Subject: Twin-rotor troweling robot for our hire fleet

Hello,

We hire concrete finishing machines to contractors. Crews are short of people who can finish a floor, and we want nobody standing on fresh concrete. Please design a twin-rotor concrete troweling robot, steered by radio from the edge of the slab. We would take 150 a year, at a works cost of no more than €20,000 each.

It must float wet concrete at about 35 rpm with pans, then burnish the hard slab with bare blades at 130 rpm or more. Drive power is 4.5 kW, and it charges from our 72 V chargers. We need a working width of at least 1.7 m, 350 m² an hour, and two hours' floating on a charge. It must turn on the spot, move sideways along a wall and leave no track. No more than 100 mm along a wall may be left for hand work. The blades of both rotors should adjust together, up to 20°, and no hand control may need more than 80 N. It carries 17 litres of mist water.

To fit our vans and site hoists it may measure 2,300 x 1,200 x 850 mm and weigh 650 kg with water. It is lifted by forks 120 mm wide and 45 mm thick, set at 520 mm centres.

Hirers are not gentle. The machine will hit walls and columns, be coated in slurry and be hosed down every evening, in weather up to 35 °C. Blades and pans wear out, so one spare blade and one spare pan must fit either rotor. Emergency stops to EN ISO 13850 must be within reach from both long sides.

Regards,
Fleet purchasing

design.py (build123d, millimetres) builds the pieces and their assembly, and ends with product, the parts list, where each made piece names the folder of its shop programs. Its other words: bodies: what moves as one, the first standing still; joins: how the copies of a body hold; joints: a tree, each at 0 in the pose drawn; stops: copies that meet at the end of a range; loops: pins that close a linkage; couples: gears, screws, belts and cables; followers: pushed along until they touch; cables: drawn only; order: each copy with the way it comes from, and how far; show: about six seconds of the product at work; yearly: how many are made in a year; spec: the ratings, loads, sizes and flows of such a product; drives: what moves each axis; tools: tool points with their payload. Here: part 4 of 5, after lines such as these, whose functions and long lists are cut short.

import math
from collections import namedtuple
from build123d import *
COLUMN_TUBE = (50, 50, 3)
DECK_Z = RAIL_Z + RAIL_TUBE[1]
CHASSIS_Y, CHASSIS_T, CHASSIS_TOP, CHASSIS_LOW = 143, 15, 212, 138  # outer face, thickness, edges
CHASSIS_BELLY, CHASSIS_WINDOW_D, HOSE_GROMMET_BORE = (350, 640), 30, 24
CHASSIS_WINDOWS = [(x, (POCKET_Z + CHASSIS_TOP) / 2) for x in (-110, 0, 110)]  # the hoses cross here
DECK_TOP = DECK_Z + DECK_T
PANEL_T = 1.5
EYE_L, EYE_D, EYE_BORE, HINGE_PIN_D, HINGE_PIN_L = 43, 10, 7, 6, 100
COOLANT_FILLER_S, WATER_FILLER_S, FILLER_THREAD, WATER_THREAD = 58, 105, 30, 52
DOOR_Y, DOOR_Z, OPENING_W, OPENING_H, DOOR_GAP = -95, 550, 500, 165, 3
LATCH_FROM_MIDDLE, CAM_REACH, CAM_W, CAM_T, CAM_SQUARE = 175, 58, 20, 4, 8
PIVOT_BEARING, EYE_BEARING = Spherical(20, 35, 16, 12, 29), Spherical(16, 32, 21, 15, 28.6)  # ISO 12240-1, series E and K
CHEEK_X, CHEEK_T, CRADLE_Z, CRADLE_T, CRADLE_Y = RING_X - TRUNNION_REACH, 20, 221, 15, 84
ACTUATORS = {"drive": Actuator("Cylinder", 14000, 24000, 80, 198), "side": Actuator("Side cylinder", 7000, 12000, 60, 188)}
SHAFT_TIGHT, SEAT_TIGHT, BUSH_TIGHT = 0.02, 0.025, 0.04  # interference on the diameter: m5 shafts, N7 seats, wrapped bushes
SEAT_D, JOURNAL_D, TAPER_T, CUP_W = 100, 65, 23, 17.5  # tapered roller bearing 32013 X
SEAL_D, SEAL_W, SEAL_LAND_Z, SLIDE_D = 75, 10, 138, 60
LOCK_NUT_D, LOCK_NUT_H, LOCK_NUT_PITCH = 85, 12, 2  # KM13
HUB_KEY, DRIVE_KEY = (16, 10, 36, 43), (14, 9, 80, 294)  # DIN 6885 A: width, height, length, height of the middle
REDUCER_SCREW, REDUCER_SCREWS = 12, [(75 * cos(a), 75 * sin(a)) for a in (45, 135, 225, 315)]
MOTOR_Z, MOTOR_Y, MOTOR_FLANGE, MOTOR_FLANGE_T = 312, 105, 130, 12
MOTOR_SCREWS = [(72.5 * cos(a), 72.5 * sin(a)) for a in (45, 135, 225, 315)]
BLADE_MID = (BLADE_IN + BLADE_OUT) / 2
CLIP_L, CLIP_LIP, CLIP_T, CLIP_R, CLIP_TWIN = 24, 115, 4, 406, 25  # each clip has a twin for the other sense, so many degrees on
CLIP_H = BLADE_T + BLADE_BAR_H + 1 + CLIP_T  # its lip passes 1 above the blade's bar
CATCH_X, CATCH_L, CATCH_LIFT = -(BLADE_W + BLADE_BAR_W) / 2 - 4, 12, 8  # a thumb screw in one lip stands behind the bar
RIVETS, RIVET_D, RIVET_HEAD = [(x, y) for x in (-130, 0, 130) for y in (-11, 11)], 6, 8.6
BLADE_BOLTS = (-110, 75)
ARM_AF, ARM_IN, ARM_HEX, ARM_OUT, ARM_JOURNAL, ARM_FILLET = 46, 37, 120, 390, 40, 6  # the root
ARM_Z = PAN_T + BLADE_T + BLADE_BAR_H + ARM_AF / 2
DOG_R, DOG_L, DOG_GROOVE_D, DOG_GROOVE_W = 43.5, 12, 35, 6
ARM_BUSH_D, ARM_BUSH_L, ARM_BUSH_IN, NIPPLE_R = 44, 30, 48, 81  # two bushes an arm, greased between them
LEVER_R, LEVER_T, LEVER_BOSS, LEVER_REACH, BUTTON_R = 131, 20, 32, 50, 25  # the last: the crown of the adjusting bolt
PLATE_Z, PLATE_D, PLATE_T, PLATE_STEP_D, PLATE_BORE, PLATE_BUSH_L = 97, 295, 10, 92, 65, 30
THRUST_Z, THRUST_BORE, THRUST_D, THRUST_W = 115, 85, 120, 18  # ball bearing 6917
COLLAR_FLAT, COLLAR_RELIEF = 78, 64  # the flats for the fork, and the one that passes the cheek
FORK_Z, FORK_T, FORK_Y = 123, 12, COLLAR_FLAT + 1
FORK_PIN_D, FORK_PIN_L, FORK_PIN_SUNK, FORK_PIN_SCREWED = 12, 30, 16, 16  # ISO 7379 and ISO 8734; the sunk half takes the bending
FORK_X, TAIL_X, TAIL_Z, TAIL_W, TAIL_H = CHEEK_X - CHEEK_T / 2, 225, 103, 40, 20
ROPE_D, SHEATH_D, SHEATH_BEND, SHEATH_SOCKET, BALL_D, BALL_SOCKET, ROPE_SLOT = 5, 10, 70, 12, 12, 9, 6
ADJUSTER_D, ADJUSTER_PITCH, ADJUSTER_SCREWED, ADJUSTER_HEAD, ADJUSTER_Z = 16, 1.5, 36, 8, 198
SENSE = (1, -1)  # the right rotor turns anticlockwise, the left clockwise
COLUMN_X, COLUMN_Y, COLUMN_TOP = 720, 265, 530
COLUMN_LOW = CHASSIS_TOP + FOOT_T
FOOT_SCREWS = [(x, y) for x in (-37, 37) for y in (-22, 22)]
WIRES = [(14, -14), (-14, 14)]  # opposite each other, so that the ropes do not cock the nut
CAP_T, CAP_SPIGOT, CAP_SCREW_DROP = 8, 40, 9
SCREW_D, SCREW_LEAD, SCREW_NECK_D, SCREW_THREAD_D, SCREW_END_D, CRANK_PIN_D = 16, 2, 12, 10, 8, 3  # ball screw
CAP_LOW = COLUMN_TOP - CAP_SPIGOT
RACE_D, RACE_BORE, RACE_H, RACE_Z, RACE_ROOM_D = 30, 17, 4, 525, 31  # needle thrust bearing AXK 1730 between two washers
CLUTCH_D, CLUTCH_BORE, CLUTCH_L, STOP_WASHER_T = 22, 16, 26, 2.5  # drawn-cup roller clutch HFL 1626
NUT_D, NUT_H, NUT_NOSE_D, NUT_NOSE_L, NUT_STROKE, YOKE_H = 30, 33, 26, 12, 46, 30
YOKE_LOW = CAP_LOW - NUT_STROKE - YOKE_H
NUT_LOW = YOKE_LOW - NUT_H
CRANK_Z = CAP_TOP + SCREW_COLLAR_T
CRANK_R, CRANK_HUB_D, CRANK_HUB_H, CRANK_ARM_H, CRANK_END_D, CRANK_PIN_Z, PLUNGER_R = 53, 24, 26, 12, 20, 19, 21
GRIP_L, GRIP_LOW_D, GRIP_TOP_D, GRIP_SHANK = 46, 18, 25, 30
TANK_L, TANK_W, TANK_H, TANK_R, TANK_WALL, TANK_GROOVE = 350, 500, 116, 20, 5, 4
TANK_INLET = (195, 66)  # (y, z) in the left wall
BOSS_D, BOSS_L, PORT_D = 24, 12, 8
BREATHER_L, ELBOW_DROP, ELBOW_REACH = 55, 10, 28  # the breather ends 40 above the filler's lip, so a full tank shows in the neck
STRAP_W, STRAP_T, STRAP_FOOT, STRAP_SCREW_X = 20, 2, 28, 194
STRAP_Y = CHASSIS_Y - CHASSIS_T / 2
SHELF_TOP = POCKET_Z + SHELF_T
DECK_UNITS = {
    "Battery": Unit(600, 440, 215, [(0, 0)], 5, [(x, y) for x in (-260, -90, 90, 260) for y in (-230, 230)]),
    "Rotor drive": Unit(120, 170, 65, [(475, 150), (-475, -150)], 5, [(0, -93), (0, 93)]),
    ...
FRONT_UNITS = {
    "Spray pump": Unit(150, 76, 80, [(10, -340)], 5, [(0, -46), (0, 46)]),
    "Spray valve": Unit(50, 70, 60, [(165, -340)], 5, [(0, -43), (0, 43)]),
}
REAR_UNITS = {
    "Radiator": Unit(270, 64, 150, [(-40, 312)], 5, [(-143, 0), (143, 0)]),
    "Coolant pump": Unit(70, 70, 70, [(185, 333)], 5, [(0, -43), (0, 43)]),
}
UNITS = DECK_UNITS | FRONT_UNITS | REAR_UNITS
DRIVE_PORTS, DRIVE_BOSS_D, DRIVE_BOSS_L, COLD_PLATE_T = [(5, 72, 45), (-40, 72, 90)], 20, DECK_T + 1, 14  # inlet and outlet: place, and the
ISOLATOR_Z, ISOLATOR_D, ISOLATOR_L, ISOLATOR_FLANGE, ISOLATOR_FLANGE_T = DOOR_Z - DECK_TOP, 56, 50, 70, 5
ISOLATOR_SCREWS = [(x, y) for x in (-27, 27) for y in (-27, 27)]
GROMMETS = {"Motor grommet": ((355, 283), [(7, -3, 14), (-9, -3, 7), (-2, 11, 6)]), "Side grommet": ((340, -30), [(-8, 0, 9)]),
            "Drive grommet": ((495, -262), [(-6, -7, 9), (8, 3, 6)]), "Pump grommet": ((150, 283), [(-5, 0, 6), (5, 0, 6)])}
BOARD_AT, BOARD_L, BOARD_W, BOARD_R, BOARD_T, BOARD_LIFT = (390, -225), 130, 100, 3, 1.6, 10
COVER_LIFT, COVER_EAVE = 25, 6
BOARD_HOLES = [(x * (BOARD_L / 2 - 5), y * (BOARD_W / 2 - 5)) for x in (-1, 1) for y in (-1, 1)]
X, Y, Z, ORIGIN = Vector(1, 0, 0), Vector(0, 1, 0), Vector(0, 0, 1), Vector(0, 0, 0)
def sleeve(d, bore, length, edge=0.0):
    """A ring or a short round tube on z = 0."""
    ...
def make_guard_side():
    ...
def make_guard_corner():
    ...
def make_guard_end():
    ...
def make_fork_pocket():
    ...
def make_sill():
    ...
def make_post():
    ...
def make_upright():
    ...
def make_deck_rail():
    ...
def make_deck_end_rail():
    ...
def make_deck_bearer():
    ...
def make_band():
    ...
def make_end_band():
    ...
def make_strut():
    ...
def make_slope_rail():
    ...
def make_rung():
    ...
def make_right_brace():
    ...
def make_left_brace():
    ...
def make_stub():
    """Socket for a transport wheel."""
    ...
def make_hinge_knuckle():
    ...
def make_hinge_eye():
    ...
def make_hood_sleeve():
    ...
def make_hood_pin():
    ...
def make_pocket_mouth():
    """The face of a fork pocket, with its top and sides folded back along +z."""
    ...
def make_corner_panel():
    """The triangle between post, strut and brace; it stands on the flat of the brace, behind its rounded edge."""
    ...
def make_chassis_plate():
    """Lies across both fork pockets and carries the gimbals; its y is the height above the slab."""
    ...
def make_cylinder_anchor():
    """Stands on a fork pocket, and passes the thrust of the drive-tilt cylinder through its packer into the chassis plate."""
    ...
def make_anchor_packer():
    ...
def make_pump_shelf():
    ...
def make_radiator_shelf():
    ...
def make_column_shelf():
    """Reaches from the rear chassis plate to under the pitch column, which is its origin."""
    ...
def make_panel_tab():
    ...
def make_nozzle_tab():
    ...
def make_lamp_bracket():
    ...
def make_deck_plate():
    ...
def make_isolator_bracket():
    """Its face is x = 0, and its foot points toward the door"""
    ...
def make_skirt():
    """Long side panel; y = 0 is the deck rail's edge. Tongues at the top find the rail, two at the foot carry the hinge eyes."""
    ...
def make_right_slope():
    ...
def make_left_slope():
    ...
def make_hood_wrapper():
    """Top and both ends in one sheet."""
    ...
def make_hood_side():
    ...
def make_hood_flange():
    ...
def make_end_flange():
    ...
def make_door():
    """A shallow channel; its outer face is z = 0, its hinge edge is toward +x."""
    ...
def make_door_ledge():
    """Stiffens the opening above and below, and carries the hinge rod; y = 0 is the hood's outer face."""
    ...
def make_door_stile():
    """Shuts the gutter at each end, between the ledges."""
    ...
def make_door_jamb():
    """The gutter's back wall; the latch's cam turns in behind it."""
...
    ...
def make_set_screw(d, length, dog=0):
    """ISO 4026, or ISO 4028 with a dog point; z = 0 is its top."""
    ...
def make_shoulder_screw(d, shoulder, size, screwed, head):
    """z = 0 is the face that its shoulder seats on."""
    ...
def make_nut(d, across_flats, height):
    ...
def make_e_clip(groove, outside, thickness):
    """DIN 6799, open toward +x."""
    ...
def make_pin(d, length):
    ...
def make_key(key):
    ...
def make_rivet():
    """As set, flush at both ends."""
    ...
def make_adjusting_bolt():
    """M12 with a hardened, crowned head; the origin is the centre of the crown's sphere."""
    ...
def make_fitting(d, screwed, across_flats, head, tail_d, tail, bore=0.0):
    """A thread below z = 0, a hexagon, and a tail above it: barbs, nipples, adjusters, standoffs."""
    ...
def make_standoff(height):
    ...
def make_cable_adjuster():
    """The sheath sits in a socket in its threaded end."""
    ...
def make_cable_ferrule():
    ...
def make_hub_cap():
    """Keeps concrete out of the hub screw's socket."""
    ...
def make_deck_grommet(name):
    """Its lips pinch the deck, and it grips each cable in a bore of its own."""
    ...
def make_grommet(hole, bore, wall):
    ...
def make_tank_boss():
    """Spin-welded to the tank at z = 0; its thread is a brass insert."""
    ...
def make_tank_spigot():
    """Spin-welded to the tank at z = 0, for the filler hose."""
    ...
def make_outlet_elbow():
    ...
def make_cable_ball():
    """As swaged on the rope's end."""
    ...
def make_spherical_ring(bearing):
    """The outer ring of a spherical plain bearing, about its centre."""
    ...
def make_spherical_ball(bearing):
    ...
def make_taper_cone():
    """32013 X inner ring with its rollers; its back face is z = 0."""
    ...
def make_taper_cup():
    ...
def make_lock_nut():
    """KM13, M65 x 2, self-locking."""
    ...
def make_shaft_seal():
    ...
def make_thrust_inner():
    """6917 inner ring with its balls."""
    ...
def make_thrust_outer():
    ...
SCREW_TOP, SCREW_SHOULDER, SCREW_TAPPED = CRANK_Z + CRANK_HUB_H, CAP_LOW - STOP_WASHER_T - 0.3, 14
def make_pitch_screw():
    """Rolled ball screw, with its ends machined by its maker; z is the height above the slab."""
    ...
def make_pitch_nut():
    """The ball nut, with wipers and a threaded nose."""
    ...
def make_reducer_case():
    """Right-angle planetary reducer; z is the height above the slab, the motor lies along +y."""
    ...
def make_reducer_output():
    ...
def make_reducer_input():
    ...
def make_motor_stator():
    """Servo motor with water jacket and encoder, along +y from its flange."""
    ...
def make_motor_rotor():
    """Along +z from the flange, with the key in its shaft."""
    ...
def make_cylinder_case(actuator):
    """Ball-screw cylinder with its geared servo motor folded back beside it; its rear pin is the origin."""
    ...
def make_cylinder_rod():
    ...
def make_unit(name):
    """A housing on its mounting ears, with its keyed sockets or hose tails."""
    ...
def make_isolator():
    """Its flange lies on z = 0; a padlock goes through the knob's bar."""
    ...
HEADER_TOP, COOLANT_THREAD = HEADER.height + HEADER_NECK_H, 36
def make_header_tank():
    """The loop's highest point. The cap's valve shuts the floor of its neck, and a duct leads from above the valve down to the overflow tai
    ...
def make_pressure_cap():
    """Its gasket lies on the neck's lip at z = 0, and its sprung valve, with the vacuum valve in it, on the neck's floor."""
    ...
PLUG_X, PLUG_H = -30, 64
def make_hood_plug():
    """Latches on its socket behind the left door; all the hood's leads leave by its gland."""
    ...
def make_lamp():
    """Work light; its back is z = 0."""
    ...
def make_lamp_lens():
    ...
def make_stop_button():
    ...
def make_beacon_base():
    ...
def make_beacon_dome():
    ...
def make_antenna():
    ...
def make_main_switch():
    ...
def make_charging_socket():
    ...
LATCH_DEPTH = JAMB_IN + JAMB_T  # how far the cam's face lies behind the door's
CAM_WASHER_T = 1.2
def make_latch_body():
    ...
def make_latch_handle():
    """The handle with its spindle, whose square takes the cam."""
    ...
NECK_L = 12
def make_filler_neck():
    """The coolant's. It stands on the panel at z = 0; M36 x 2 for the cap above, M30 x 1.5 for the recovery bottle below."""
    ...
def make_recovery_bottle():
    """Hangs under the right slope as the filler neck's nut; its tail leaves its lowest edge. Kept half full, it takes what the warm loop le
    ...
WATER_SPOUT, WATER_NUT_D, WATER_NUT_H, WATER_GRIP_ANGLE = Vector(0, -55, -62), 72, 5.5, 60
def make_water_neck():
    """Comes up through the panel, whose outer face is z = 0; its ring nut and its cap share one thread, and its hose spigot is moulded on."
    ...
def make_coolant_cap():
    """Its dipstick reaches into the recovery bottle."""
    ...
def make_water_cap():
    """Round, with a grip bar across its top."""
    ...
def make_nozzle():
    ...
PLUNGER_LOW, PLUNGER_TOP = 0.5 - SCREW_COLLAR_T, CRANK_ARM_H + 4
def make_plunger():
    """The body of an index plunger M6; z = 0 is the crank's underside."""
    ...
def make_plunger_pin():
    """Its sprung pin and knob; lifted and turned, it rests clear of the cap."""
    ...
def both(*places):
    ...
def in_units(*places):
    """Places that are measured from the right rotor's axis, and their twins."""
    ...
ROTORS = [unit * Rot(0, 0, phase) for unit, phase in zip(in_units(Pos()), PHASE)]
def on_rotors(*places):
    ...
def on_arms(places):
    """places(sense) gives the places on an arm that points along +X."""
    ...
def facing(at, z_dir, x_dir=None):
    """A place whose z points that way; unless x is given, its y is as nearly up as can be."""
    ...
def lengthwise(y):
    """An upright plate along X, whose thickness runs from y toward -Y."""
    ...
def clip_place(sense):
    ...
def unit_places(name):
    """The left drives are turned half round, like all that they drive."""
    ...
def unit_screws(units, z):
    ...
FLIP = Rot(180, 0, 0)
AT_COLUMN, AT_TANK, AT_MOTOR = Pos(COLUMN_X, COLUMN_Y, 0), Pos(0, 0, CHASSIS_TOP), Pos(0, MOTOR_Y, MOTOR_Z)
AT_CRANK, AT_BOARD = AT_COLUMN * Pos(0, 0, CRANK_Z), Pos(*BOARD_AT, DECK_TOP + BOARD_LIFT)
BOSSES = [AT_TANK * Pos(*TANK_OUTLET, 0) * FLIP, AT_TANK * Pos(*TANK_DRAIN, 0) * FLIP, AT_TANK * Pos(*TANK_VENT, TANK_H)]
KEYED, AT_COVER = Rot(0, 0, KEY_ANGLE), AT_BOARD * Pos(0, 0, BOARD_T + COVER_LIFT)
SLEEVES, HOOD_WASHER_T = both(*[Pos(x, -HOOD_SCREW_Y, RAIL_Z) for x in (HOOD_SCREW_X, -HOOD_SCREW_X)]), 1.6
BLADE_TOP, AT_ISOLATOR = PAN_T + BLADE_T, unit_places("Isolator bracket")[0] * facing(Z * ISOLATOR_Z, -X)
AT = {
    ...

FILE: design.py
    "Blade bolt": on_arms(lambda sense: [Pos(BLADE_MID + BLADE_BOLTS[0], 0, ARM_Z + ARM_AF / 2)]),
    "Tip bolt": on_arms(lambda sense: [Pos(BLADE_MID + BLADE_BOLTS[1], 0, ARM_Z + ARM_TIP_TOP)]),
    "Float pan": ROTORS, "Pan clip": on_arms(lambda sense: [clip_place(sense), Rot(0, 0, sense * CLIP_TWIN) * clip_place(-sense)]),
    "Catch screw": [rotor * clip_place(sense) * Pos(CATCH_X, 0, CLIP_H) for rotor, sense in zip(ROTORS, SENSE)],
    # blade pitch
    "Pressure plate": ROTORS, "Plate bush": on_rotors(Pos(0, 0, PLATE_Z)),
    "Thrust inner ring": in_units(Pos(0, 0, THRUST_Z)), "Thrust outer ring": in_units(Pos(0, 0, THRUST_Z)), "Thrust collar": in_units(Pos()),
    "Fork arm": in_units(lengthwise(-FORK_Y), lengthwise(FORK_Y + FORK_T)), "Fork bar": in_units(Pos(TAIL_X, 0, TAIL_Z - TAIL_H / 2)),
    **{name: in_units(*[facing((x, way * (COLLAR_FLAT - FORK_PIN_SUNK), FORK_Z), way * Y) for way in (-1, 1)]) for name, x in (("Fork screw", FORK_X), ("Collar pin", 0))},
    "Cable ball": in_units(Pos(TAIL_X, 0, TAIL_Z - TAIL_H / 2 + BALL_SOCKET - math.sqrt(BALL_D ** 2 - ROPE_SLOT ** 2) / 2)),
    "Cable adjuster": in_units(Pos(TAIL_X, 0, ADJUSTER_Z) * FLIP), "Adjuster nut": in_units(Pos(TAIL_X, 0, CRADLE_Z) * FLIP),
    "Cable ferrule": [AT_COLUMN * Pos(x, y, CHASSIS_TOP) * FLIP for x, y in WIRES],
    "Column": [AT_COLUMN * COLUMN.place], "Column foot": [AT_COLUMN * Pos(0, 0, CHASSIS_TOP)], "Column cap": [AT_COLUMN], "Pitch screw": [AT_COLUMN],
    "Foot screw": [AT_COLUMN * Pos(x, y, COLUMN_LOW) for x, y in FOOT_SCREWS],
    "Cap screw": [AT_COLUMN * facing((0, way * COLUMN_TUBE[1] / 2, COLUMN_TOP - CAP_SCREW_DROP), way * Y) for way in (-1, 1)],
    "Lower race": [AT_COLUMN * Pos(0, 0, RACE_Z)], "Upper race": [AT_COLUMN * Pos(0, 0, RACE_Z + RACE_H / 2)], "Screw collar": [AT_COLUMN],
    "Brake sleeve": [AT_COLUMN], "Friction washer": [AT_COLUMN * Pos(0, 0, BRAKE_TOP)], "Roller clutch": [AT_COLUMN * Pos(0, 0, CAP_LOW)],
    "Stop washer": [AT_COLUMN * Pos(0, 0, SCREW_SHOULDER)],
    "Pitch nut": [AT_COLUMN * Pos(0, 0, NUT_LOW)], "Rope yoke": [AT_COLUMN * Pos(0, 0, YOKE_LOW)],
    "Cable nipple": [AT_COLUMN * Pos(x, y, YOKE_LOW + YOKE_H - NIPPLE_L) for x, y in WIRES],
    "End washer": [AT_COLUMN * Pos(0, 0, NUT_LOW) * FLIP], "End screw": [AT_COLUMN * Pos(0, 0, NUT_LOW - END_WASHER_T) * FLIP],
    "Crank": [AT_CRANK], "Crank pin": [AT_CRANK * facing((0, 11, CRANK_PIN_Z), -Y)],
    "Plunger": [AT_CRANK * Pos(PLUNGER_R, 0, 0)], "Plunger pin": [AT_CRANK * Pos(PLUNGER_R, 0, 0)],
    "Grip": [AT_CRANK * Pos(CRANK_R, 0, CRANK_ARM_H + 0.2)], "Grip screw": [AT_CRANK * Pos(CRANK_R, 0, CRANK_ARM_H)],
    # water, cooling and electrics
    "Water tank": [AT_TANK], "Tank strap": both(AT_TANK * Pos(0, -STRAP_Y, 0)),
    "Strap screw": both(*[AT_TANK * Pos(x, -STRAP_Y, STRAP_T) for x in (-STRAP_SCREW_X, STRAP_SCREW_X)]),
    "Tank boss": BOSSES, **{name: [boss * Pos(0, 0, BOSS_L)] for name, boss in zip(("Outlet elbow", "Drain plug", "Breather"), BOSSES)},
    "Tank spigot": [AT_TANK * facing((-TANK_L / 2, *TANK_INLET), -X)],
    "Coolant elbow": [drive * Pos(x, y, -DRIVE_BOSS_L) * Rot(0, 0, turn) * Rot(0, 180, 0) for drive in unit_places("Rotor drive") for x, y, turn in DRIVE_PORTS],
    "Pressure cap": [unit_places("Header tank")[0] * Pos(0, 0, HEADER_TOP)],
    "Isolator": [AT_ISOLATOR], "Isolator screw": [AT_ISOLATOR * Pos(x, y, ISOLATOR_FLANGE_T) for x, y in ISOLATOR_SCREWS],
    "Hose grommet": both(*[lengthwise(CHASSIS_T - CHASSIS_Y) * Pos(x, z, 0) for x, z in CHASSIS_WINDOWS]),
    **{name: unit_places(name) for name in UNITS}, "Hood plug": [unit_places("Hood socket")[0] * Pos(PLUG_X, 0, UNITS["Hood socket"].height)],
    "Unit screw": unit_screws(DECK_UNITS, DECK_TOP), "Shelf screw": unit_screws(FRONT_UNITS | REAR_UNITS, SHELF_TOP),
    **{name: both(Pos(*at, DECK_Z)) for name, (at, _) in GROMMETS.items()},
    "Controller board": [AT_BOARD], "Standoff": [AT_BOARD * Pos(x, y, -BOARD_LIFT) for x, y in BOARD_HOLES],
    "Cover post": [AT_BOARD * Pos(x, y, BOARD_T) for x, y in BOARD_HOLES], "Board cover": [AT_COVER],
    "Board screw": [AT_COVER * Pos(x, y, PANEL_T) for x, y in BOARD_HOLES],
}


def placed(name, piece):
    return [place * piece for place in AT[name]]


if __name__ == "__main__":
    assembly = Compound(children=[
        *placed("Guard side", make_guard_side()),  # Guard side
        *placed("Guard corner", make_guard_corner()),  # Guard corner
        *placed("Guard end", make_guard_end()),  # Guard end
        *placed("Fork pocket", make_fork_pocket()),  # Fork pocket
        *placed("Pocket mouth", make_pocket_mouth()),  # Pocket mouth
        *placed("Sill", make_sill()),  # Sill
        *placed("Post", make_post()),  # Post
        *placed("Stub", make_stub()),  # Stub
        *placed("Upright", make_upright()),  # Upright
        *placed("Deck rail", make_deck_rail()),  # Deck rail
        *placed("Deck end rail", make_deck_end_rail()),  # Deck end rail
        *placed("Deck bearer", make_deck_bearer()),  # Deck bearer
        *placed("Band", make_band()),  # Band
        *placed("End band", make_end_band()),  # End band
        *placed("Strut", make_strut()),  # Strut
        *placed("Slope rail", make_slope_rail()),  # Slope rail
        *placed("Rung", make_rung()),  # Rung
        *placed("Right brace", make_right_brace()),  # Right brace
        *placed("Left brace", make_left_brace()),  # Left brace
        *placed("Pump shelf", make_pump_shelf()),  # Pump shelf
        *placed("Radiator shelf", make_radiator_shelf()),  # Radiator shelf
        *placed("Panel tab", make_panel_tab()),  # Panel tab
        *placed("Hinge knuckle", make_hinge_knuckle()),  # Hinge knuckle
        *placed("Hinge eye", make_hinge_eye()),  # Hinge eye
        *placed("Hood sleeve", make_hood_sleeve()),  # Hood sleeve
        *placed("Hood pin", make_hood_pin()),  # Hood pin
        *placed("Lamp bracket", make_lamp_bracket()),  # Lamp bracket
        *placed("Nozzle tab", make_nozzle_tab()),  # Nozzle tab
        *placed("Deck plate", make_deck_plate()),  # Deck plate
        *placed("Column", make_column()),  # Column
        *placed("Column foot", make_column_foot()),  # Column foot
        *placed("Corner panel", make_corner_panel()),  # Corner panel
        *placed("Right slope", make_right_slope()),  # Right slope
        *placed("Left slope", make_left_slope()),  # Left slope
        *placed("Skirt", make_skirt()),  # Skirt
        *placed("Chassis plate", make_chassis_plate()),  # Chassis plate
        *placed("Cylinder anchor", make_cylinder_anchor()),  # Cylinder anchor
        *placed("Anchor packer", make_anchor_packer()),  # Anchor packer
        *placed("Column shelf", make_column_shelf()),  # Column shelf
        *placed("Hood wrapper", make_hood_wrapper()),  # Hood wrapper
        *placed("Hood side", make_hood_side()),  # Hood side
        *placed("Hood flange", make_hood_flange()),  # Hood flange
        *placed("End flange", make_end_flange()),  # End flange
        *placed("Recess box", make_recess_box()),  # Recess box
        *placed("Door", make_door()),  # Door
        *placed("Door ledge", make_door_ledge()),  # Door ledge
        *placed("Door jamb", make_door_jamb()),  # Door jamb
        *placed("Door stile", make_door_stile()),  # Door stile
        *placed("Door coaming", make_door_coaming()),  # Door coaming
        *placed("Ring side", make_ring_side()),  # Ring side
        *placed("Ring lever", make_ring_lever()),  # Ring lever
        *placed("Ring end", make_ring_end()),  # Ring end
        *placed("Ring outrigger", make_ring_outrigger()),  # Ring outrigger
        *placed("Cradle plate", make_cradle_plate()),  # Cradle plate
        *placed("Cradle mast", make_cradle_mast()),  # Cradle mast
        *placed("Inner cheek", make_inner_cheek()),  # Inner cheek
        *placed("Outer cheek", make_outer_cheek()),  # Outer cheek
        *placed("Fork arm", make_fork_arm()),  # Fork arm
        *placed("Fork bar", make_fork_bar()),  # Fork bar
        *placed("Float pan", make_float_pan()),  # Float pan
        *placed("Pan clip", make_pan_clip()),  # Pan clip
        *placed("Door gasket", make_door_gasket()),  # Door gasket
        *placed("Hood gasket", make_hood_gasket()),  # Hood gasket
        *placed("Door rod", make_door_rod()),  # Door rod
        *placed("Latch cam", make_latch_cam()),  # Latch cam
        *placed("Trunnion", make_trunnion()),  # Trunnion
        *placed("Trunnion shim", make_trunnion_shim()),  # Trunnion shim
        *placed("Clevis pin", make_clevis_pin()),  # Clevis pin
        *placed("Spindle housing", make_spindle_housing()),  # Spindle housing
        *placed("Spindle", make_spindle()),  # Spindle
        *placed("Spider hub", make_spider_hub()),  # Spider hub
        *placed("Hub retainer", make_hub_retainer()),  # Hub retainer
        *placed("Blade arm", make_blade_arm()),  # Blade arm
        *placed("Lift lever", make_lift_lever()),  # Lift lever
        *placed("Blade", make_blade()),  # Blade
        *placed("Blade bar", make_blade_bar()),  # Blade bar
        *placed("Pressure plate", make_pressure_plate()),  # Pressure plate
        *placed("Thrust collar", make_thrust_collar()),  # Thrust collar
        *placed("Column cap", make_column_cap()),  # Column cap
        *placed("Screw collar", make_screw_collar()),  # Screw collar
        *placed("Brake sleeve", make_brake_sleeve()),  # Brake sleeve
        *placed("Friction washer", make_friction_washer()),  # Friction washer
        *placed("Rope yoke", make_rope_yoke()),  # Rope yoke
        *placed("End washer", make_end_washer()),  # End washer
        *placed("Crank", make_crank()),  # Crank
        *placed("Grip", make_grip()),  # Grip
        *placed("Water tank", make_water_tank()),  # Water tank
        *placed("Tank strap", make_tank_strap()),  # Tank strap
        *placed("Controller board", make_controller_board()),  # Controller board
        *placed("Board cover", make_board_cover()),  # Board cover
        *placed("Isolator bracket", make_isolator_bracket()),  # Isolator bracket
        *placed("Deck screw", make_cap_screw(5, 16)),  # Deck screw
        *placed("Skirt screw", make_button_screw(5, 8)),  # Skirt screw
        *placed("Slope screw", make_button_screw(5, 8)),  # Slope screw
        *placed("Hood screw", make_cap_screw(6, 65)),  # Hood screw
        *placed("Hood washer", sleeve(12, 6.4, HOOD_WASHER_T)),  # Hood washer
        *placed("Cam screw", make_button_screw(5, 10)),  # Cam screw

        *placed("Lamp screw", make_cap_screw(5, 10)),  # Lamp screw
        *placed("Flange screw", make_cap_screw(8, 25)),  # Flange screw
        *placed("Reducer screw", make_cap_screw(REDUCER_SCREW, 45)),  # Reducer screw
        *placed("Motor screw", make_cap_screw(8, 25)),  # Motor screw
        *placed("Foot screw", make_cap_screw(6, 14)),  # Foot screw
        *placed("Cap screw", make_button_screw(4, 10)),  # Cap screw
        *placed("End screw", make_cap_screw(6, 16)),  # End screw
        *placed("Strap screw", make_cap_screw(6, 12)),  # Strap screw
        *placed("Unit screw", make_cap_screw(5, 12)),  # Unit screw
        *placed("Isolator screw", make_cap_screw(5, 10)),  # Isolator screw
        *placed("Shelf screw", make_cap_screw(5, 10)),  # Shelf screw
        *placed("Board screw", make_cap_screw(3, 6)),  # Board screw
        *placed("Hub screw", make_countersunk_screw(16, 40, HUB_SCREW_HEAD)),  # Hub screw
        *placed("Hub cap", make_hub_cap()),  # Hub cap
        *placed("Blade bolt", make_hexagon_bolt(55)),  # Blade bolt
        *placed("Tip bolt", make_hexagon_bolt(30)),  # Tip bolt
        *placed("Catch screw", make_thumb_screw()),  # Catch screw
        *placed("Lever set screw", make_set_screw(8, 10)),  # Lever set screw
        *placed("Adjusting nut", make_nut(12, 18, 6)),  # Adjusting nut
        *placed("Adjuster nut", make_nut(ADJUSTER_D, 24, 8)),  # Adjuster nut
        *placed("Pin clip", make_e_clip(*PIN_CLIP)),  # Pin clip
        *placed("Door clip", make_e_clip(5, 11, 0.7)),  # Door clip
        *placed("Collar pin", make_pin(FORK_PIN_D, FORK_PIN_L)),  # Collar pin
        *placed("Hinge pin", make_pin(HINGE_PIN_D, HINGE_PIN_L)),  # Hinge pin
        *placed("Crank pin", make_pin(CRANK_PIN_D, 22)),  # Crank pin
        *placed("Cam washer", sleeve(15, 5.3, CAM_WASHER_T)),  # Cam washer
        *placed("Door washer", sleeve(12, 6.4, DOOR_GAP)),  # Door washer
        *placed("Dog screw", make_set_screw(8, DOG_L, dog=4)),  # Dog screw
        *placed("Fork screw", make_shoulder_screw(FORK_PIN_D, FORK_PIN_L, 10, FORK_PIN_SCREWED, 18)),  # Fork screw
        *placed("Grip screw", make_shoulder_screw(8, GRIP_SHANK, 6, 11, 13)),  # Grip screw
        *placed("Adjusting bolt", make_adjusting_bolt()),  # Adjusting bolt
        *placed("Blade rivet", make_rivet()),  # Blade rivet
        *placed("Grease nipple", make_fitting(6, 5.5, 7, 3, 6.5, 7, bore=2)),  # Grease nipple
        *placed("Hub key", make_key(HUB_KEY)),  # Hub key
        *placed("Drive key", make_key(DRIVE_KEY)),  # Drive key
        *placed("Arm bush", sleeve(ARM_BUSH_D + BUSH_TIGHT, ARM_JOURNAL, ARM_BUSH_L)),  # Arm bush
        *placed("Plate bush", sleeve(PLATE_BORE + BUSH_TIGHT, SLIDE_D, PLATE_BUSH_L)),  # Plate bush
        *placed("Pivot bearing", make_spherical_ring(PIVOT_BEARING)),  # Pivot bearing
        *placed("Pivot ball", make_spherical_ball(PIVOT_BEARING)),  # Pivot ball
        *placed("Eye bearing", make_spherical_ring(EYE_BEARING)),  # Eye bearing
        *placed("Eye ball", make_spherical_ball(EYE_BEARING)),  # Eye ball
        *placed("Taper cone", make_taper_cone()),  # Taper cone
        *placed("Taper cup", make_taper_cup()),  # Taper cup
        *placed("Lock nut", make_lock_nut()),  # Lock nut
        *placed("Shaft seal", make_shaft_seal()),  # Shaft seal
        *placed("Thrust inner ring", make_thrust_inner()),  # Thrust inner ring
        *placed("Thrust outer ring", make_thrust_outer()),  # Thrust outer ring
        *placed("Lower race", sleeve(RACE_D, RACE_BORE, RACE_H / 2)),  # Lower race
        *placed("Upper race", sleeve(RACE_D, RACE_BORE, RACE_H / 2, 0.5)),  # Upper race
        *placed("Roller clutch", sleeve(CLUTCH_D, CLUTCH_BORE + 0.03, CLUTCH_L, 0.5)),  # Roller clutch
        *placed("Stop washer", sleeve(24, 13, STOP_WASHER_T)),  # Stop washer
        *placed("Pitch screw", make_pitch_screw()),  # Pitch screw
        *placed("Pitch nut", make_pitch_nut()),  # Pitch nut
        *placed("Reducer case", make_reducer_case()),  # Reducer case
        *placed("Reducer output", make_reducer_output()),  # Reducer output
        *placed("Reducer input", make_reducer_input()),  # Reducer input
        *placed("Motor stator", make_motor_stator()),  # Motor stator
        *placed("Motor rotor", make_motor_rotor()),  # Motor rotor
        *placed("Cylinder", make_cylinder_case(ACTUATORS["drive"])),  # Cylinder
        *placed("Cylinder rod", make_cylinder_rod()),  # Cylinder rod
        *placed("Side cylinder", make_cylinder_case(ACTUATORS["side"])),  # Side cylinder
        *placed("Side cylinder rod", make_cylinder_rod()),  # Side cylinder rod
        *placed("Cable ball", make_cable_ball()),  # Cable ball
        *placed("Cable adjuster", make_cable_adjuster()),  # Cable adjuster
        *placed("Cable ferrule", make_cable_ferrule()),  # Cable ferrule
        *placed("Cable nipple", sleeve(NIPPLE_D, ROPE_D, NIPPLE_L)),  # Cable nipple
        *placed("Plunger", make_plunger()),  # Plunger
        *placed("Plunger pin", make_plunger_pin()),  # Plunger pin
        *placed("Latch body", make_latch_body()),  # Latch body
        *placed("Latch handle", make_latch_handle()),  # Latch handle
        *placed("Latch nut", make_nut(22, 27, 4)),  # Latch nut
        *placed("Panel nut", make_nut(22, 27, 5)),  # Panel nut
        *placed("Stop button", make_stop_button()),  # Stop button
        *placed("Beacon base", make_beacon_base()),  # Beacon base
        *placed("Beacon dome", make_beacon_dome()),  # Beacon dome
        *placed("Antenna", make_antenna()),  # Antenna
        *placed("Main switch", make_main_switch()),  # Main switch
        *placed("Charging socket", make_charging_socket()),  # Charging socket
        *placed("Filler neck", make_filler_neck()),  # Filler neck
        *placed("Recovery bottle", make_recovery_bottle()),  # Recovery bottle
        *placed("Coolant cap", make_coolant_cap()),  # Coolant cap
        *placed("Water neck", make_water_neck()),  # Water neck
        *placed("Water neck nut", sleeve(WATER_NUT_D, WATER_THREAD, WATER_NUT_H)),  # Water neck nut
        *placed("Water cap", make_water_cap()),  # Water cap
        *placed("Header tank", make_header_tank()),  # Header tank
        *placed("Pressure cap", make_pressure_cap()),  # Pressure cap
        *placed("Coolant elbow", make_outlet_elbow()),  # Coolant elbow
        *placed("Nozzle", make_nozzle()),  # Nozzle
        *placed("Lamp", make_lamp()),  # Lamp
        *placed("Lamp lens", make_lamp_lens()),  # Lamp lens
        *placed("Motor grommet", make_deck_grommet("Motor grommet")),  # Motor grommet
        *placed("Side grommet", make_deck_grommet("Side grommet")),  # Side grommet
        *placed("Drive grommet", make_deck_grommet("Drive grommet")),  # Drive grommet
        *placed("Pump grommet", make_deck_grommet("Pump grommet")),  # Pump grommet
        *placed("Hose grommet", make_grommet(CHASSIS_WINDOW_D, HOSE_GROMMET_BORE, CHASSIS_T)),  # Hose grommet
        *placed("Tank boss", make_tank_boss()),  # Tank boss
        *placed("Tank spigot", make_tank_spigot()),  # Tank spigot
        *placed("Outlet elbow", make_outlet_elbow()),  # Outlet elbow
        *placed("Drain plug", make_fitting(12, 7, 17, 6, 0, 0)),  # Drain plug
        *placed("Breather", make_fitting(12, 7, 17, 5, 12, BREATHER_L - 5, bore=PORT_D)),  # Breather
        *placed("Standoff", make_standoff(BOARD_LIFT)),  # Standoff
        *placed("Cover post", make_standoff(COVER_LIFT)),  # Cover post
        *placed("Battery", make_unit("Battery")),  # Battery
        *placed("Rotor drive", make_unit("Rotor drive")),  # Rotor drive
        *placed("Tilt drive", make_unit("Tilt drive")),  # Tilt drive
        *placed("Converter", make_unit("Converter")),  # Converter
        *placed("Distribution block", make_unit("Distribution block")),  # Distribution block
        *placed("Contactor", make_unit("Contactor")),  # Contactor
        *placed("Isolator", make_isolator()),  # Isolator
        *placed("Fuse", make_unit("Fuse")),  # Fuse
        *placed("Charge fuse", make_unit("Charge fuse")),  # Charge fuse
        *placed("Charge relay", make_unit("Charge relay")),  # Charge relay
        *placed("Hood socket", make_unit("Hood socket")),  # Hood socket
        *placed("Hood plug", make_hood_plug()),  # Hood plug
        *placed("Receiver", make_unit("Receiver")),  # Receiver
        *placed("Safety relay", make_unit("Safety relay")),  # Safety relay
        *placed("Attitude sensor", make_unit("Attitude sensor")),  # Attitude sensor
        *placed("Spray pump", make_unit("Spray pump")),  # Spray pump
        *placed("Spray valve", make_unit("Spray valve")),  # Spray valve
        *placed("Radiator", make_unit("Radiator")),  # Radiator
        *placed("Coolant pump", make_unit("Coolant pump")),  # Coolant pump
    ])


# ======== The product ========

S235, S355, DC01, C45, ALU = "mild steel S235", "structural steel S355", "steel DC01", "steel C45", "aluminium 6061-T6"
GREY, PALE, ORANGE, DARK, ZINC, BLACKED = "#aeb0b2 paint", "#cfd0d2 paint", "#f5622c paint", "#2a2a2c paint", "zinc steel", "blackened steel"


def thread(is_male, d, pitch, start, end):
    """A thread between two points, or between two heights on the z axis."""
    start, end = ([0, 0, point] if isinstance(point, (int, float)) else list(point) for point in (start, end))
    return {"male": is_male, "d": d, "pitch": pitch, "from": start, "to": end}


def male(*sizes):
    return thread(True, *sizes)


def female(*sizes):
    return thread(False, *sizes)


def taps(holes):
    return [female(hole.d, hole.pitch, hole.at, hole.at + hole.along * hole.thread) for hole in holes if hole.thread]


def bought(name, finish, grams=None, *threads, material=None):
    words = {"bought": name, "finish": finish, "grams": grams, "threads": list(threads), "material": material}
    return {word: value for word, value in words.items() if value}


MADE = {
    "Guard side": (S235, GREY),
    "Guard corner": (S235, GREY),
    "Guard end": (S235, GREY),
    "Fork pocket": (S235, GREY),
    "Pocket mouth": (S235, GREY),
    "Sill": (S235, GREY),
    "Post": (S235, GREY),
    "Stub": (S235, GREY),
    "Upright": (S235, GREY),
    "Deck rail": (S235, GREY),
    "Deck end rail": (S235, GREY),
    "Deck bearer": (S235, GREY),
    "Band": (S235, GREY),
    "End band": (S235, GREY),
    "Strut": (S235, GREY),
    "Slope rail": (S235, GREY),
    "Rung": (S235, GREY),
    "Right brace": (S235, GREY),
    "Left brace": (S235, GREY),
    "Pump shelf": (S235, GREY),
    "Radiator shelf": (S235, GREY),
    "Panel tab": (S235, GREY),
    "Hinge knuckle": (S235, GREY),
    "Hinge eye": (S235, GREY),
    "Hood sleeve": (S235, GREY),
    "Hood pin": (S235, GREY),
    "Lamp bracket": (S235, GREY),
    "Nozzle tab": (S235, GREY),
    "Deck plate": (ALU, "aluminium"),
    "Column": (S235, GREY),
    "Column foot": (S235, GREY),
    "Corner panel": (DC01, GREY),
    "Right slope": (DC01, GREY),
    "Left slope": (DC01, GREY),
    "Skirt": (DC01, PALE),
    "Chassis plate": (S355, GREY),
    "Cylinder anchor": (S355, GREY),
    "Column shelf": (S355, GREY),
    "Hood wrapper": (DC01, ORANGE),
    "Hood side": (DC01, ORANGE),
    "Hood flange": (S235, ORANGE),
    "End flange": (S235, ORANGE),
    "Recess box": (DC01, ORANGE),
    "Door": (DC01, ORANGE),
    "Door ledge": (DC01, ORANGE),
    "Door jamb": (DC01, ORANGE),
    "Door stile": (DC01, ORANGE),
    "Door coaming": (S235, ORANGE),
    "Ring side": (S355, DARK),
    "Ring lever": (S355, DARK),
    "Ring end": (S355, DARK),
    "Ring outrigger": (S355, DARK),
    "Cradle plate": (S355, DARK),
    "Cradle mast": (S355, DARK),
    "Inner cheek": (S355, DARK),
    "Outer cheek": (S355, DARK),
    "Fork arm": (S355, DARK),
    "Fork bar": (S235, DARK),
    "Float pan": (S235, DARK),
    "Pan clip": (S235, DARK),
    "Door gasket": ("foam", "black rubber"),
    "Hood gasket": ("foam", "black rubber"),
    "Door rod": ("stainless steel 303", "stainless steel"),
    "Latch cam": (S355, ZINC),
    "Trunnion": ("alloy steel 42CrMo4", ZINC),
    "Trunnion shim": ("stainless steel 304", "stainless steel"),
    "Clevis pin": ("alloy steel 42CrMo4", ZINC),
    "Spindle housing": (C45, DARK),
    "Spindle": ("alloy steel 42CrMo4", "chrome"),
    "Spider hub": ("ductile iron", DARK),
    "Hub retainer": (S355, ZINC),
    "Blade arm": ("alloy steel 42CrMo4", DARK),
    "Lift lever": (S355, ZINC),
    "Blade": ("wear steel 450 HB", BLACKED),
    "Blade bar": (S355, DARK),
    "Pressure plate": (C45, ZINC),
    "Thrust collar": (C45, ZINC),
    "Column cap": (ALU, "black paint"),
    "Screw collar": ("stainless steel 303", "stainless steel"),
    "Rope yoke": ("phosphor bronze", "bronze"),
    "End washer": (S355, ZINC),
    "Crank": (ALU, "black paint"),
    "Grip": ("acetal (POM)", "black plastic"),
    "Water tank": ("HDPE", "white plastic"),
    "Tank strap": (DC01, ZINC),
    "Controller board": ("FR4", "green plastic"),
    "Board cover": (DC01, ZINC),
    "Anchor packer": (S355, GREY),
    "Brake sleeve": ("bearing steel 100Cr6", "steel"),
    "Friction washer": ("phosphor bronze", "bronze"),
    "Isolator bracket": (S235, ZINC),
}
PIVOT = "sealed spherical plain bearing GE20 UK-2RS, 20 x 35 x 16, PTFE-lined"
EYE = "spherical plain bearing GE16 PW, 16 x 32 x 21, PTFE-lined"
BALL_SCREW = "ball screw 16 x 2 with greased, wiped nut, 11 kN static"
REDUCER = "right-angle planetary reducer 35:1, 600 N m, 1200 N m peak, 6000 rpm at most, hollow output"
MOTOR = "servo motor 72 V 2.25 kW, 14.3 N m to 1500 rpm, 5250 rpm at most, water-cooled, with encoder"
CYLINDER, SIDE_CYLINDER = (f"ball-screw servo cylinder 72 V {rating} at 40 mm/s, 28 mm stroke between end buffers, with brake and absolute encoder"
                           for rating in ("750 W, 14 kN", "400 W, 7 kN"))
TAPER = "tapered roller bearing 32013 X, 65 x 100 x 23"
BOUGHT = {
    "Deck screw": {"bought": "ISO4762 M5x16"},
    "Skirt screw": {"bought": "ISO7380 M5x8", "finish": BLACKED},
    "Slope screw": {"bought": "ISO7380 M5x8", "finish": ZINC},
    "Hood screw": {"bought": "ISO4762 M6x65"},
    "Hood washer": {"bought": "ISO7089 M6"},
    "Cam screw": {"bought": "ISO7380 M5x10"},
    "Lamp screw": {"bought": "ISO4762 M5x10"},
    "Flange screw": {"bought": "ISO4762 M8x25"},
    "Reducer screw": {"bought": "ISO4762 M12x45"},
    "Motor screw": {"bought": "ISO4762 M8x25"},
    "Foot screw": {"bought": "ISO4762 M6x14"},
    "Cap screw": {"bought": "ISO7380 M4x10", "finish": BLACKED},
    "End screw": {"bought": "ISO4762 M6x16"},
    "Strap screw": {"bought": "ISO4762 M6x12"},
    "Unit screw": {"bought": "ISO4762 M5x12"},
    "Isolator screw": {"bought": "ISO4762 M5x10"},
    "Shelf screw": {"bought": "ISO4762 M5x10"},
    "Board screw": {"bought": "ISO4762 M3x6"},
    "Hub screw": bought("countersunk socket screw ISO 10642, M16 by 40, class 10.9", BLACKED, 80, male(16, 2, -9, -40)),
    "Hub cap": bought("push-in cap for a 66 mm bore", "black plastic", 4, material="LDPE") | {"flexible": True},
    "Blade bolt": {"bought": "ISO4017 M8x55"},
    "Tip bolt": {"bought": "ISO4017 M8x30"},
    "Catch screw": bought("stainless knurled thumb screw DIN 653 M6 x 12, with nylon patch", "stainless steel", 20, male(6, 1, 0, -CATCH_L)),
    "Lever set screw": {"bought": "ISO4026 M8x10"},
    "Adjusting nut": {"bought": "ISO4035 M12"},
    "Adjuster nut": {"bought": "ISO4035 M16x1.5"},
    "Pin clip": {"bought": "DIN6799 12"},
    "Door clip": {"bought": "DIN6799 5"},
    "Collar pin": bought("hardened dowel pin ISO 8734 12 x 30", "steel"),
    "Hinge pin": bought("spring pin ISO 8752 6 x 100", BLACKED),
    "Crank pin": bought("spring pin ISO 8752 3 x 22", BLACKED),
    "Cam washer": bought("large washer ISO 7093 M5", ZINC),
    "Door washer": bought("nylon washer 6.4 x 12 x 3", "white plastic", material="PA6"),
    "Dog screw": bought("self-locking dog-point set screw ISO 4028 M8 x 12, with nylon patch", BLACKED, 3, male(8, 1.25, 0, 4 - DOG_L)),
    "Fork screw": bought("shoulder screw ISO 7379 12 x 30, M10", BLACKED, 50, male(10, 1.5, 0, -FORK_PIN_SCREWED)),
    "Grip screw": bought("shoulder screw ISO 7379 8 x 30, M6", BLACKED, 19, male(6, 1, 0, -11)),
    "Adjusting bolt": bought("crowned thrust bolt M12 x 45, hardened", BLACKED, 70, male(12, 1.75, BUTTON_R - 16, -36)),
    "Blade rivet": bought("countersunk steel rivet 6 x 16", "steel", 3) | {"set": True},
    "Grease nipple": bought("grease nipple DIN 71412 M6", ZINC, 3, male(6, 1, 0, -5.5)),
    "Hub key": bought("parallel key DIN 6885 A 16 x 10 x 36", "steel"),
    "Drive key": bought("parallel key DIN 6885 A 14 x 9 x 80", "steel"),
    "Arm bush": bought("steel-backed bronze bush 40 x 44 x 30, 140 MPa dynamic", "bronze", 62),
    "Plate bush": bought("steel-backed bronze bush 60 x 65 x 30, 250 MPa static, greased", "bronze", 116),
    "Pivot bearing": bought(PIVOT, "steel", 40),
    "Pivot ball": bought(PIVOT, "steel", 30),
    "Eye bearing": bought(EYE, "steel", 30),
    "Eye ball": bought(EYE, "steel", 50),
    "Taper cone": bought(TAPER, "steel", 440),
    "Taper cup": bought(TAPER, "steel", 190),
    "Lock nut": bought("self-locking bearing nut KM13, M65 x 2", "steel", 200, female(JOURNAL_D, LOCK_NUT_PITCH, 0, LOCK_NUT_H)),
    "Shaft seal": bought("radial shaft seal 75 x 100 x 10, NBR", "black rubber", 50, material="rubber NBR"),
    "Thrust inner ring": bought("stainless ball bearing 6917-2RS, 85 x 120 x 18", "stainless steel", 320),
    "Thrust outer ring": bought("stainless ball bearing 6917-2RS, 85 x 120 x 18", "stainless steel", 230),
    "Lower race": bought("needle thrust bearing AXK 1730 with two AS washers, 17 x 30 x 4, greased", "steel", 6),
    "Upper race": bought("needle thrust bearing AXK 1730 with two AS washers, 17 x 30 x 4, greased", "steel", 6),
    "Roller clutch": bought("drawn-cup roller clutch and bearing HFL 1626, 16 x 22 x 26, 20 N m, greased", "steel", 22),
    "Stop washer": {"bought": "ISO7089 M12"},
    "Pitch screw": bought(BALL_SCREW, "steel", 220, male(SCREW_THREAD_D, 1, FRICTION_TOP, CRANK_Z), female(6, 1, NUT_LOW, NUT_LOW + SCREW_TAPPED)),
    "Pitch nut": bought(BALL_SCREW, "steel", 150, male(NUT_NOSE_D, 1.5, NUT_H, NUT_H + NUT_NOSE_L)),
    "Reducer case": bought(REDUCER, "#3a3d42 paint", 12000, *[female(8, 1.25, (x, MOTOR_Y, MOTOR_Z + z), (x, MOTOR_Y - 16, MOTOR_Z + z)) for x, z in MOTOR_SCREWS]),
    "Reducer output": bought(REDUCER, "steel", 2000),
    "Reducer input": bought(REDUCER, "steel", 550),
    "Motor stator": bought(MOTOR, "black paint", 8900),
    "Motor rotor": bought(MOTOR, "steel", 3600),
    "Cylinder": bought(CYLINDER, "aluminium", 7200),
    "Cylinder rod": bought(CYLINDER, "chrome", 750),
    "Side cylinder": bought(SIDE_CYLINDER, "aluminium", 4500),
    "Side cylinder rod": bought(SIDE_CYLINDER, "chrome", 750),
    "Cable ball": bought("swaged ball 12 for 5 mm rope", "stainless steel"),
    "Cable adjuster": bought("slotted Bowden cable adjuster M16 x 1.5", ZINC, 60, male(ADJUSTER_D, ADJUSTER_PITCH, 0, -ADJUSTER_SCREWED)),
    "Cable ferrule": bought("Bowden sheath ferrule M12 x 1", ZINC, 22, male(12, 1, 0, -10)),
    "Cable nipple": bought("swaged nipple 10 x 18 for 5 mm rope", ZINC),
    "Plunger": bought("sprung index plunger M6 with rest position, 4 mm pin", BLACKED, 3, male(6, 1, PLUNGER_LOW, CRANK_ARM_H)),
    "Plunger pin": bought("sprung index plunger M6 with rest position, 4 mm pin", BLACKED, 4),
    "Latch body": bought("quarter-turn handle latch", "chrome", 110, male(22, 1.5, 0, 0.1 - LATCH_DEPTH)),
    "Latch handle": bought("quarter-turn handle latch", "chrome", 120, female(5, 0.8, 0.2 - LATCH_DEPTH - CAM_T, 10 - LATCH_DEPTH - CAM_T)),
    "Latch nut": bought("thin panel nut M22 x 1.5", ZINC, 8, female(22, 1.5, 0, 4)),
    "Panel nut": bought("panel nut M22 x 1.5", ZINC, 10, female(22, 1.5, 0, 5)),
    "Stop button": bought("emergency stop button 22 mm, two NC contacts, 24 V 3 A", "#d8141c plastic", 70, male(22, 1.5, 0, -40)),
    "Beacon base": bought("LED dome beacon 24 V 2 W", "black plastic", 80, male(22, 1.5, 0, -16)),
    "Beacon dome": bought("LED dome beacon 24 V 2 W", "#14e614 plastic", 30),
    "Antenna": bought("puck antenna 433 MHz", "black plastic", 110, male(22, 1.5, 0, -16)),
    "Main switch": bought("latching push switch 22 mm, 110 V DC 5 A", "stainless steel", 60, male(22, 1.5, 0, -24)),
    "Charging socket": bought("charging socket with flap, 72 V 50 A", "#7d858a plastic", 140, male(22, 1.5, 0, -24)),
    "Filler neck": bought("panel filler neck M30 x 1.5", "#77797b plastic", 25, male(FILLER_THREAD, 1.5, 0, -NECK_L), male(COOLANT_THREAD, 2, 6, 32), material="PA6"),
    "Recovery bottle": bought("coolant recovery bottle 0.4 l, M30 x 1.5, with hose tail", "white plastic", 80, female(FILLER_THREAD, 1.5, -PANEL_T, -NECK_L), material="PP"),
    "Coolant cap": bought("vented screw cap M36 x 2 with dipstick", "#8a8c8e plastic", 18, female(COOLANT_THREAD, 2, 25, 32), material="PA6"),
    "Header tank": bought("coolant header tank 0.15 l with pressure neck M36 x 2 and base gasket", "black plastic", 110,
                          male(COOLANT_THREAD, 2, HEADER_TOP - 14, HEADER_TOP), material="PA6-GF30"),
    "Pressure cap": bought("coolant pressure cap M36 x 2 with EPDM gasket, 0.9 bar relief valve and vacuum valve", "#e0b020 plastic", 45, female(COOLANT_THREAD, 2, -12, 0),
                           material="PA6-GF30"),
    "Coolant elbow": bought("swivel hose elbow M12 x 1.5, with O-ring", "brass", 30, male(12, 1.5, 0, -7)),
    "Water neck": bought("angled panel filler M52 x 2 for 38 mm hose", "black plastic", 110, male(WATER_THREAD, 2, 0, 32), material="PA6"),
    "Water neck nut": bought("ring nut M52 x 2", "black plastic", 12, female(WATER_THREAD, 2, 0, WATER_NUT_H), material="PA6"),
    "Water cap": bought("filler cap M52 x 2 with grip bar", "black plastic", 70, female(WATER_THREAD, 2, 20, 32), material="PA6"),
    "Nozzle": bought("mist nozzle M10 x 1", "stainless steel", 22, male(10, 1, 0, -9)),
    "Lamp": bought("LED work light 24 V 18 W", "#3a3d42 paint", 380),
    "Lamp lens": bought("LED work light 24 V 18 W", "#ffffa0 plastic", 15),
    **{name: bought(f"split sealing grommet for a 44 mm hole, bores {' + '.join(str(d) for *_, d in bores)}", "black rubber", 20, material="rubber EPDM")
       for name, (_, bores) in GROMMETS.items()},
    "Hose grommet": bought("rubber grommet for a 30 mm hole in a 15 mm wall", "black rubber", 7, material="rubber EPDM"),
    "Tank boss": bought("spin-weld boss, HDPE, with brass thread M12 x 1.5", "white plastic", 9, female(12, 1.5, BOSS_L, 3), material="HDPE"),
    "Tank spigot": bought("spin-weld hose spigot 38 mm, HDPE", "white plastic", 19, material="HDPE"),
    "Outlet elbow": bought("swivel hose elbow M12 x 1.5, with O-ring", "brass", 30, male(12, 1.5, 0, -7)),
    "Drain plug": bought("drain plug M12 x 1.5, with O-ring", "brass", 18, male(12, 1.5, 0, -7)),
    "Breather": bought("breather standpipe M12 x 1.5, with O-ring", "brass", 36, male(12, 1.5, 0, -7)),
    "Standoff": bought("hexagon spacer M3 x 10, male and female", "brass", 2, male(3, 0.5, 0, -6), female(3, 0.5, BOARD_LIFT, BOARD_LIFT - 7)),
    "Cover post": bought("hexagon spacer M3 x 25, male and female", "brass", 5, male(3, 0.5, 0, -6), female(3, 0.5, COVER_LIFT, COVER_LIFT - 7)),
    "Battery": bought("LiFePO4 battery 72 V 114 Ah in a steel case, with protection board (BMS) and thermistors", "#2c3e57 paint", 75000),
    "Rotor drive": bought("liquid-cooled servo controller 72 V, 45 A, 135 A peak, CAN, safe torque off, for coolant to 65 C, with base gasket", "aluminium", 2500,
                          *[female(12, 1.5, (x, y, -DRIVE_BOSS_L), (x, y, 0)) for x, y, _ in DRIVE_PORTS]),
    "Tilt drive": bought("base-cooled servo controller 72 V, 15 A, 35 A peak, CAN, safe torque off, with brake output and heat pad", "black paint", 500),
    "Converter": bought("base-cooled isolated DC-DC converter 72 V to 24 V 300 W, fused, with heat pad", "aluminium", 950),
    "Distribution block": bought("two-pole distribution block 250 A with branch fuses", "#c8c8c0 plastic", 700),
    "Contactor": bought("DC contactor 300 A with precharge and mirror contact, coil 24 V 3 W", "black plastic", 520),
    "Isolator": bought("panel battery isolator 110 V DC, one pole of 300 A and one of 20 A, padlockable", "#c8201c plastic", 380),
    "Fuse": bought("fuse 200 A 125 V DC in its holder", "black plastic", 160),
    "Charge fuse": bought("fuse 63 A 125 V DC in its holder", "black plastic", 140),
    "Charge relay": bought("two-pole DC relay 80 A with an auxiliary break contact, coil 72 V 3 W", "black plastic", 380),
    "Hood socket": bought("latching modular connector 110 V: two poles of 70 A, twelve signal poles, one coaxial", "#7d858a paint", 260),
    "Hood plug": bought("latching modular connector 110 V: two poles of 70 A, twelve signal poles, one coaxial", "#7d858a paint", 190),
    "Receiver": bought("radio receiver 24 V 3 W, CAN, with stop contacts and a start contact", "#e0b020 plastic", 320),
    "Safety relay": bought("two-channel safety relay 24 V 3 W", "#e8d020 plastic", 260),
    "Attitude sensor": bought("attitude sensor 24 V 1 W, CAN", "#a02020 paint", 120),
    "Spray pump": bought("diaphragm water pump 24 V 40 W", "black plastic", 1300),
    "Spray valve": bought("solenoid valve 24 V 5 W with four outlets", "brass", 420),
    "Radiator": bought("radiator of 35 W/K with two fans 24 V 10 W", "black paint", 2400),
    "Coolant pump": bought("coolant pump 24 V 20 W", "black plastic", 550),
}
THREADS = {"Lift lever": taps(LEVER_HOLES), "Cradle plate": taps(CRADLE_HOLES)}
PIECES = {name: {"folder": name.lower().replace(" ", "_"), "material": material, "finish": finish} | ({"threads": THREADS[name]} if name in THREADS else {})
          for name, (material, finish) in MADE.items()} | BOUGHT


def copies(name, *numbers):
    return [f"{name}-{k}" for k in numbers or range(1, len(AT[name]) + 1)]


def half(*names):
    """The copies of these pieces that lie on the right or in front."""
    return [copy for name in names for copy in copies(name)[:len(AT[name]) // 2]]


def twin(copy):
    """The copy, body or joint that answers to this one on the other side."""
    name, _, number = copy.rpartition("-")
    if name in AT:
        count = len(AT[name])
        return f"{name}-{(int(number) - 1 + count // 2) % count + 1}"
    return copy.replace("right", "left")


def place_of(copy):
    name, _, number = copy.rpartition("-")
    return AT[name][int(number) - 1]


def point_of(copy, at=ORIGIN):
    return (place_of(copy) * Pos(at)).position


def way_of(copy, way=Z):
    return point_of(copy, way) - point_of(copy)


def rivets_of(k):
    return range((k - 1) * len(RIVETS) + 1, k * len(RIVETS) + 1)


def arm_copies(k):
    """All that pitches with the k-th blade."""
    return [*[f"{name}-{k}" for name in ("Blade arm", "Lift lever", "Lever set screw", "Adjusting bolt", "Adjusting nut", "Blade", "Blade bar", "Blade bolt", "Tip bolt")],
            *copies("Blade rivet", *rivets_of(k))]


def trunnion_screws(*pivots):
    return [4 * (n - 1) + k for n in pivots for k in (1, 2, 3, 4)]


RIGHT_BODIES = {
    "right ring": [*half("Ring side", "Ring lever", "Ring end", "Ring outrigger"), *copies("Pivot bearing", 1, 2), *copies("Eye bearing", 2, 3),
                   *[f"{name}-{n}" for name in ("Trunnion", "Trunnion shim", "Pivot ball") for n in (3, 4)], *copies("Flange screw", *trunnion_screws(3, 4))],
    "right cradle": [*half("Cradle plate", "Cradle mast", "Inner cheek", "Outer cheek", "Spindle housing", "Taper cup", "Shaft seal", "Reducer case", "Reducer screw",
                           "Motor stator", "Motor screw", "Fork screw", "Cable adjuster", "Adjuster nut"), *copies("Pivot bearing", 3, 4), "Eye bearing-4"],
    "right rotor": half("Spindle", "Taper cone", "Lock nut", "Hub key", "Drive key", "Reducer output", "Spider hub", "Hub retainer", "Hub screw", "Hub cap", "Arm bush",
                        "Dog screw", "Grease nipple"),
    "right motor": half("Motor rotor", "Reducer input"), "right pan": half("Float pan", "Pan clip"), "right catch": half("Catch screw"),
    "right plate": half("Pressure plate", "Plate bush", "Thrust inner ring"),
    "right collar": half("Thrust collar", "Thrust outer ring", "Collar pin"),
    "right fork": half("Fork arm", "Fork bar", "Cable ball"),
    **{f"right {body}": [part, f"Clevis pin-{k}", f"Pin clip-{k}", f"Eye ball-{k}"] for k, (body, part) in enumerate(
        (("drive cylinder", "Cylinder-1"), ("drive rod", "Cylinder rod-1"), ("side cylinder", "Side cylinder-1"), ("side rod", "Side cylinder rod-1")), 1)},
    **{f"right arm {k}": arm_copies(k) for k in (1, 2, 3, 4)},
    "right door": half("Door", "Door gasket", "Latch body", "Latch nut"), "right latch": half("Latch handle", "Latch cam", "Cam washer", "Cam screw"),
}
BODIES = {"frame": ["Deck plate-1"], **RIGHT_BODIES, **{twin(body): [twin(copy) for copy in members] for body, members in RIGHT_BODIES.items()},
          "crank": [f"{name}-1" for name in ("Crank", "Crank pin", "Plunger", "Grip screw", "Pitch screw", "Stop washer", "Screw collar", "End washer", "End screw")],
          "brake": ["Brake sleeve-1", "Friction washer-1", "Upper race-1"], "grip": ["Grip-1"], "lock": ["Plunger pin-1"], "pitch nut": ["Pitch nut-1", "Rope yoke-1", *copies("Cable nipple")]}


def joined(how, copy, *others):
    return [[copy, other, how] for other in others]


# MIG fillet and butt welds; TIG on the sheet of hood and skirts. Tabs are tacked while they are screwed to their panel.
# Screws on gimbals, drives, rotors and the pitch linkage go in with thread-locking compound, which is no piece here
# With its four screws out a skirt swings out some 70 degrees on its hinges for service; here it belongs to the frame
HALF_JOINS = [
    *joined("weld", "Guard corner-1", "Guard side-1", "Guard end-1"), *joined("weld", "Guard corner-2", "Guard end-1", "Guard side-2"),
    *joined("weld", "Fork pocket-1", *copies("Guard side"), *copies("Sill"), *copies("Chassis plate"), "Pocket mouth-1", "Pocket mouth-4", "Upright-1", "Upright-2",
            "Cylinder anchor-1", "Pump shelf-1", "Radiator shelf-1"),
    *joined("weld", "Anchor packer-1", "Chassis plate-1", "Cylinder anchor-1"),
    *[join for k in (1, 2) for join in joined("weld", f"Post-{k}", "Guard side-1", "Sill-1", "Deck rail-1", f"Stub-{k}", f"Panel tab-{k}", f"Nozzle tab-{k}")],
    *joined("weld", "Deck rail-1", *copies("Deck end rail"), *copies("Deck bearer"), "Band-1", *copies("Panel tab", 3, 9, 10, 11, 12),
            *half("Lamp bracket", "Hood sleeve")), *joined("weld", "Band-1", *half("Hood sleeve", "Hood pin")),
    *joined("weld", "Deck bearer-1", *half("Upright")), *joined("weld", "End band-1", "Deck end rail-1", *copies("Band")),
    *joined("weld", "Strut-1", "Post-1", "Guard end-1", "Slope rail-1", "Right brace-1", "Corner panel-1"),
    *joined("weld", "Strut-2", "Post-4", "Guard end-1", "Slope rail-1", "Left brace-2", "Corner panel-4"),
    *joined("weld", "Right brace-1", "Post-1", "Corner panel-1"), *joined("weld", "Left brace-1", "Post-2", "Corner panel-2"),
    *joined("weld", "Slope rail-1", *half("Rung"), *copies("Chassis plate"), *copies("Panel tab", 7, 8)), *joined("weld", "Guard end-1", *half("Rung")),
    *joined("weld", "Deck end rail-1", *copies("Panel tab", 5, 6)), *joined("weld", "Sill-1", "Panel tab-4", *half("Hinge knuckle")),
    *joined("weld", "Skirt-1", *half("Hinge eye")), *joined("press", "Hinge pin-1", *copies("Hinge knuckle", 1, 2)), *joined("press", "Hinge pin-2", *copies("Hinge knuckle", 3, 4)),

    *joined("weld", "Hood wrapper-1", *half("Hood side", "Door ledge", "Door stile", "Recess box", "End flange")),
    *joined("weld", "Hood flange-1", "Hood side-1", *copies("End flange")), *joined("weld", "Door jamb-1", *half("Door ledge", "Door stile", "Door coaming")),
    *joined("glue", "Hood gasket-1", "Band-1", "End band-1"), *joined("press", "Deck plate-1", *half(*GROMMETS)),
    *joined("glue", "Door-1", "Door gasket-1"), *[[f"Lamp-{k}", f"Lamp lens-{k}", "glue"] for k in (1, 2)],  # lenses and dome come bonded
    *joined("weld", "Ring end-1", "Ring side-1", "Ring lever-1"), *joined("weld", "Ring outrigger-1", "Ring side-1", "Ring lever-1"),
    *joined("weld", "Cradle plate-1", *half("Inner cheek", "Outer cheek", "Cradle mast")), *joined("weld", "Fork bar-1", *half("Fork arm")),
    *[[f"Eye bearing-{k}", f"{name}-1", "press"] for k, name in enumerate(("Cylinder anchor", "Ring lever", "Ring outrigger", "Cradle mast"), 1)],
    *[[f"Pivot bearing-{k}", f"{name}-1", "press"] for k, name in enumerate(("Ring lever", "Ring side", "Outer cheek", "Inner cheek"), 1)],
    *joined("press", "Spindle housing-1", *half("Taper cup", "Shaft seal")), *joined("press", "Spindle-1", *half("Taper cone", "Hub key", "Drive key")),
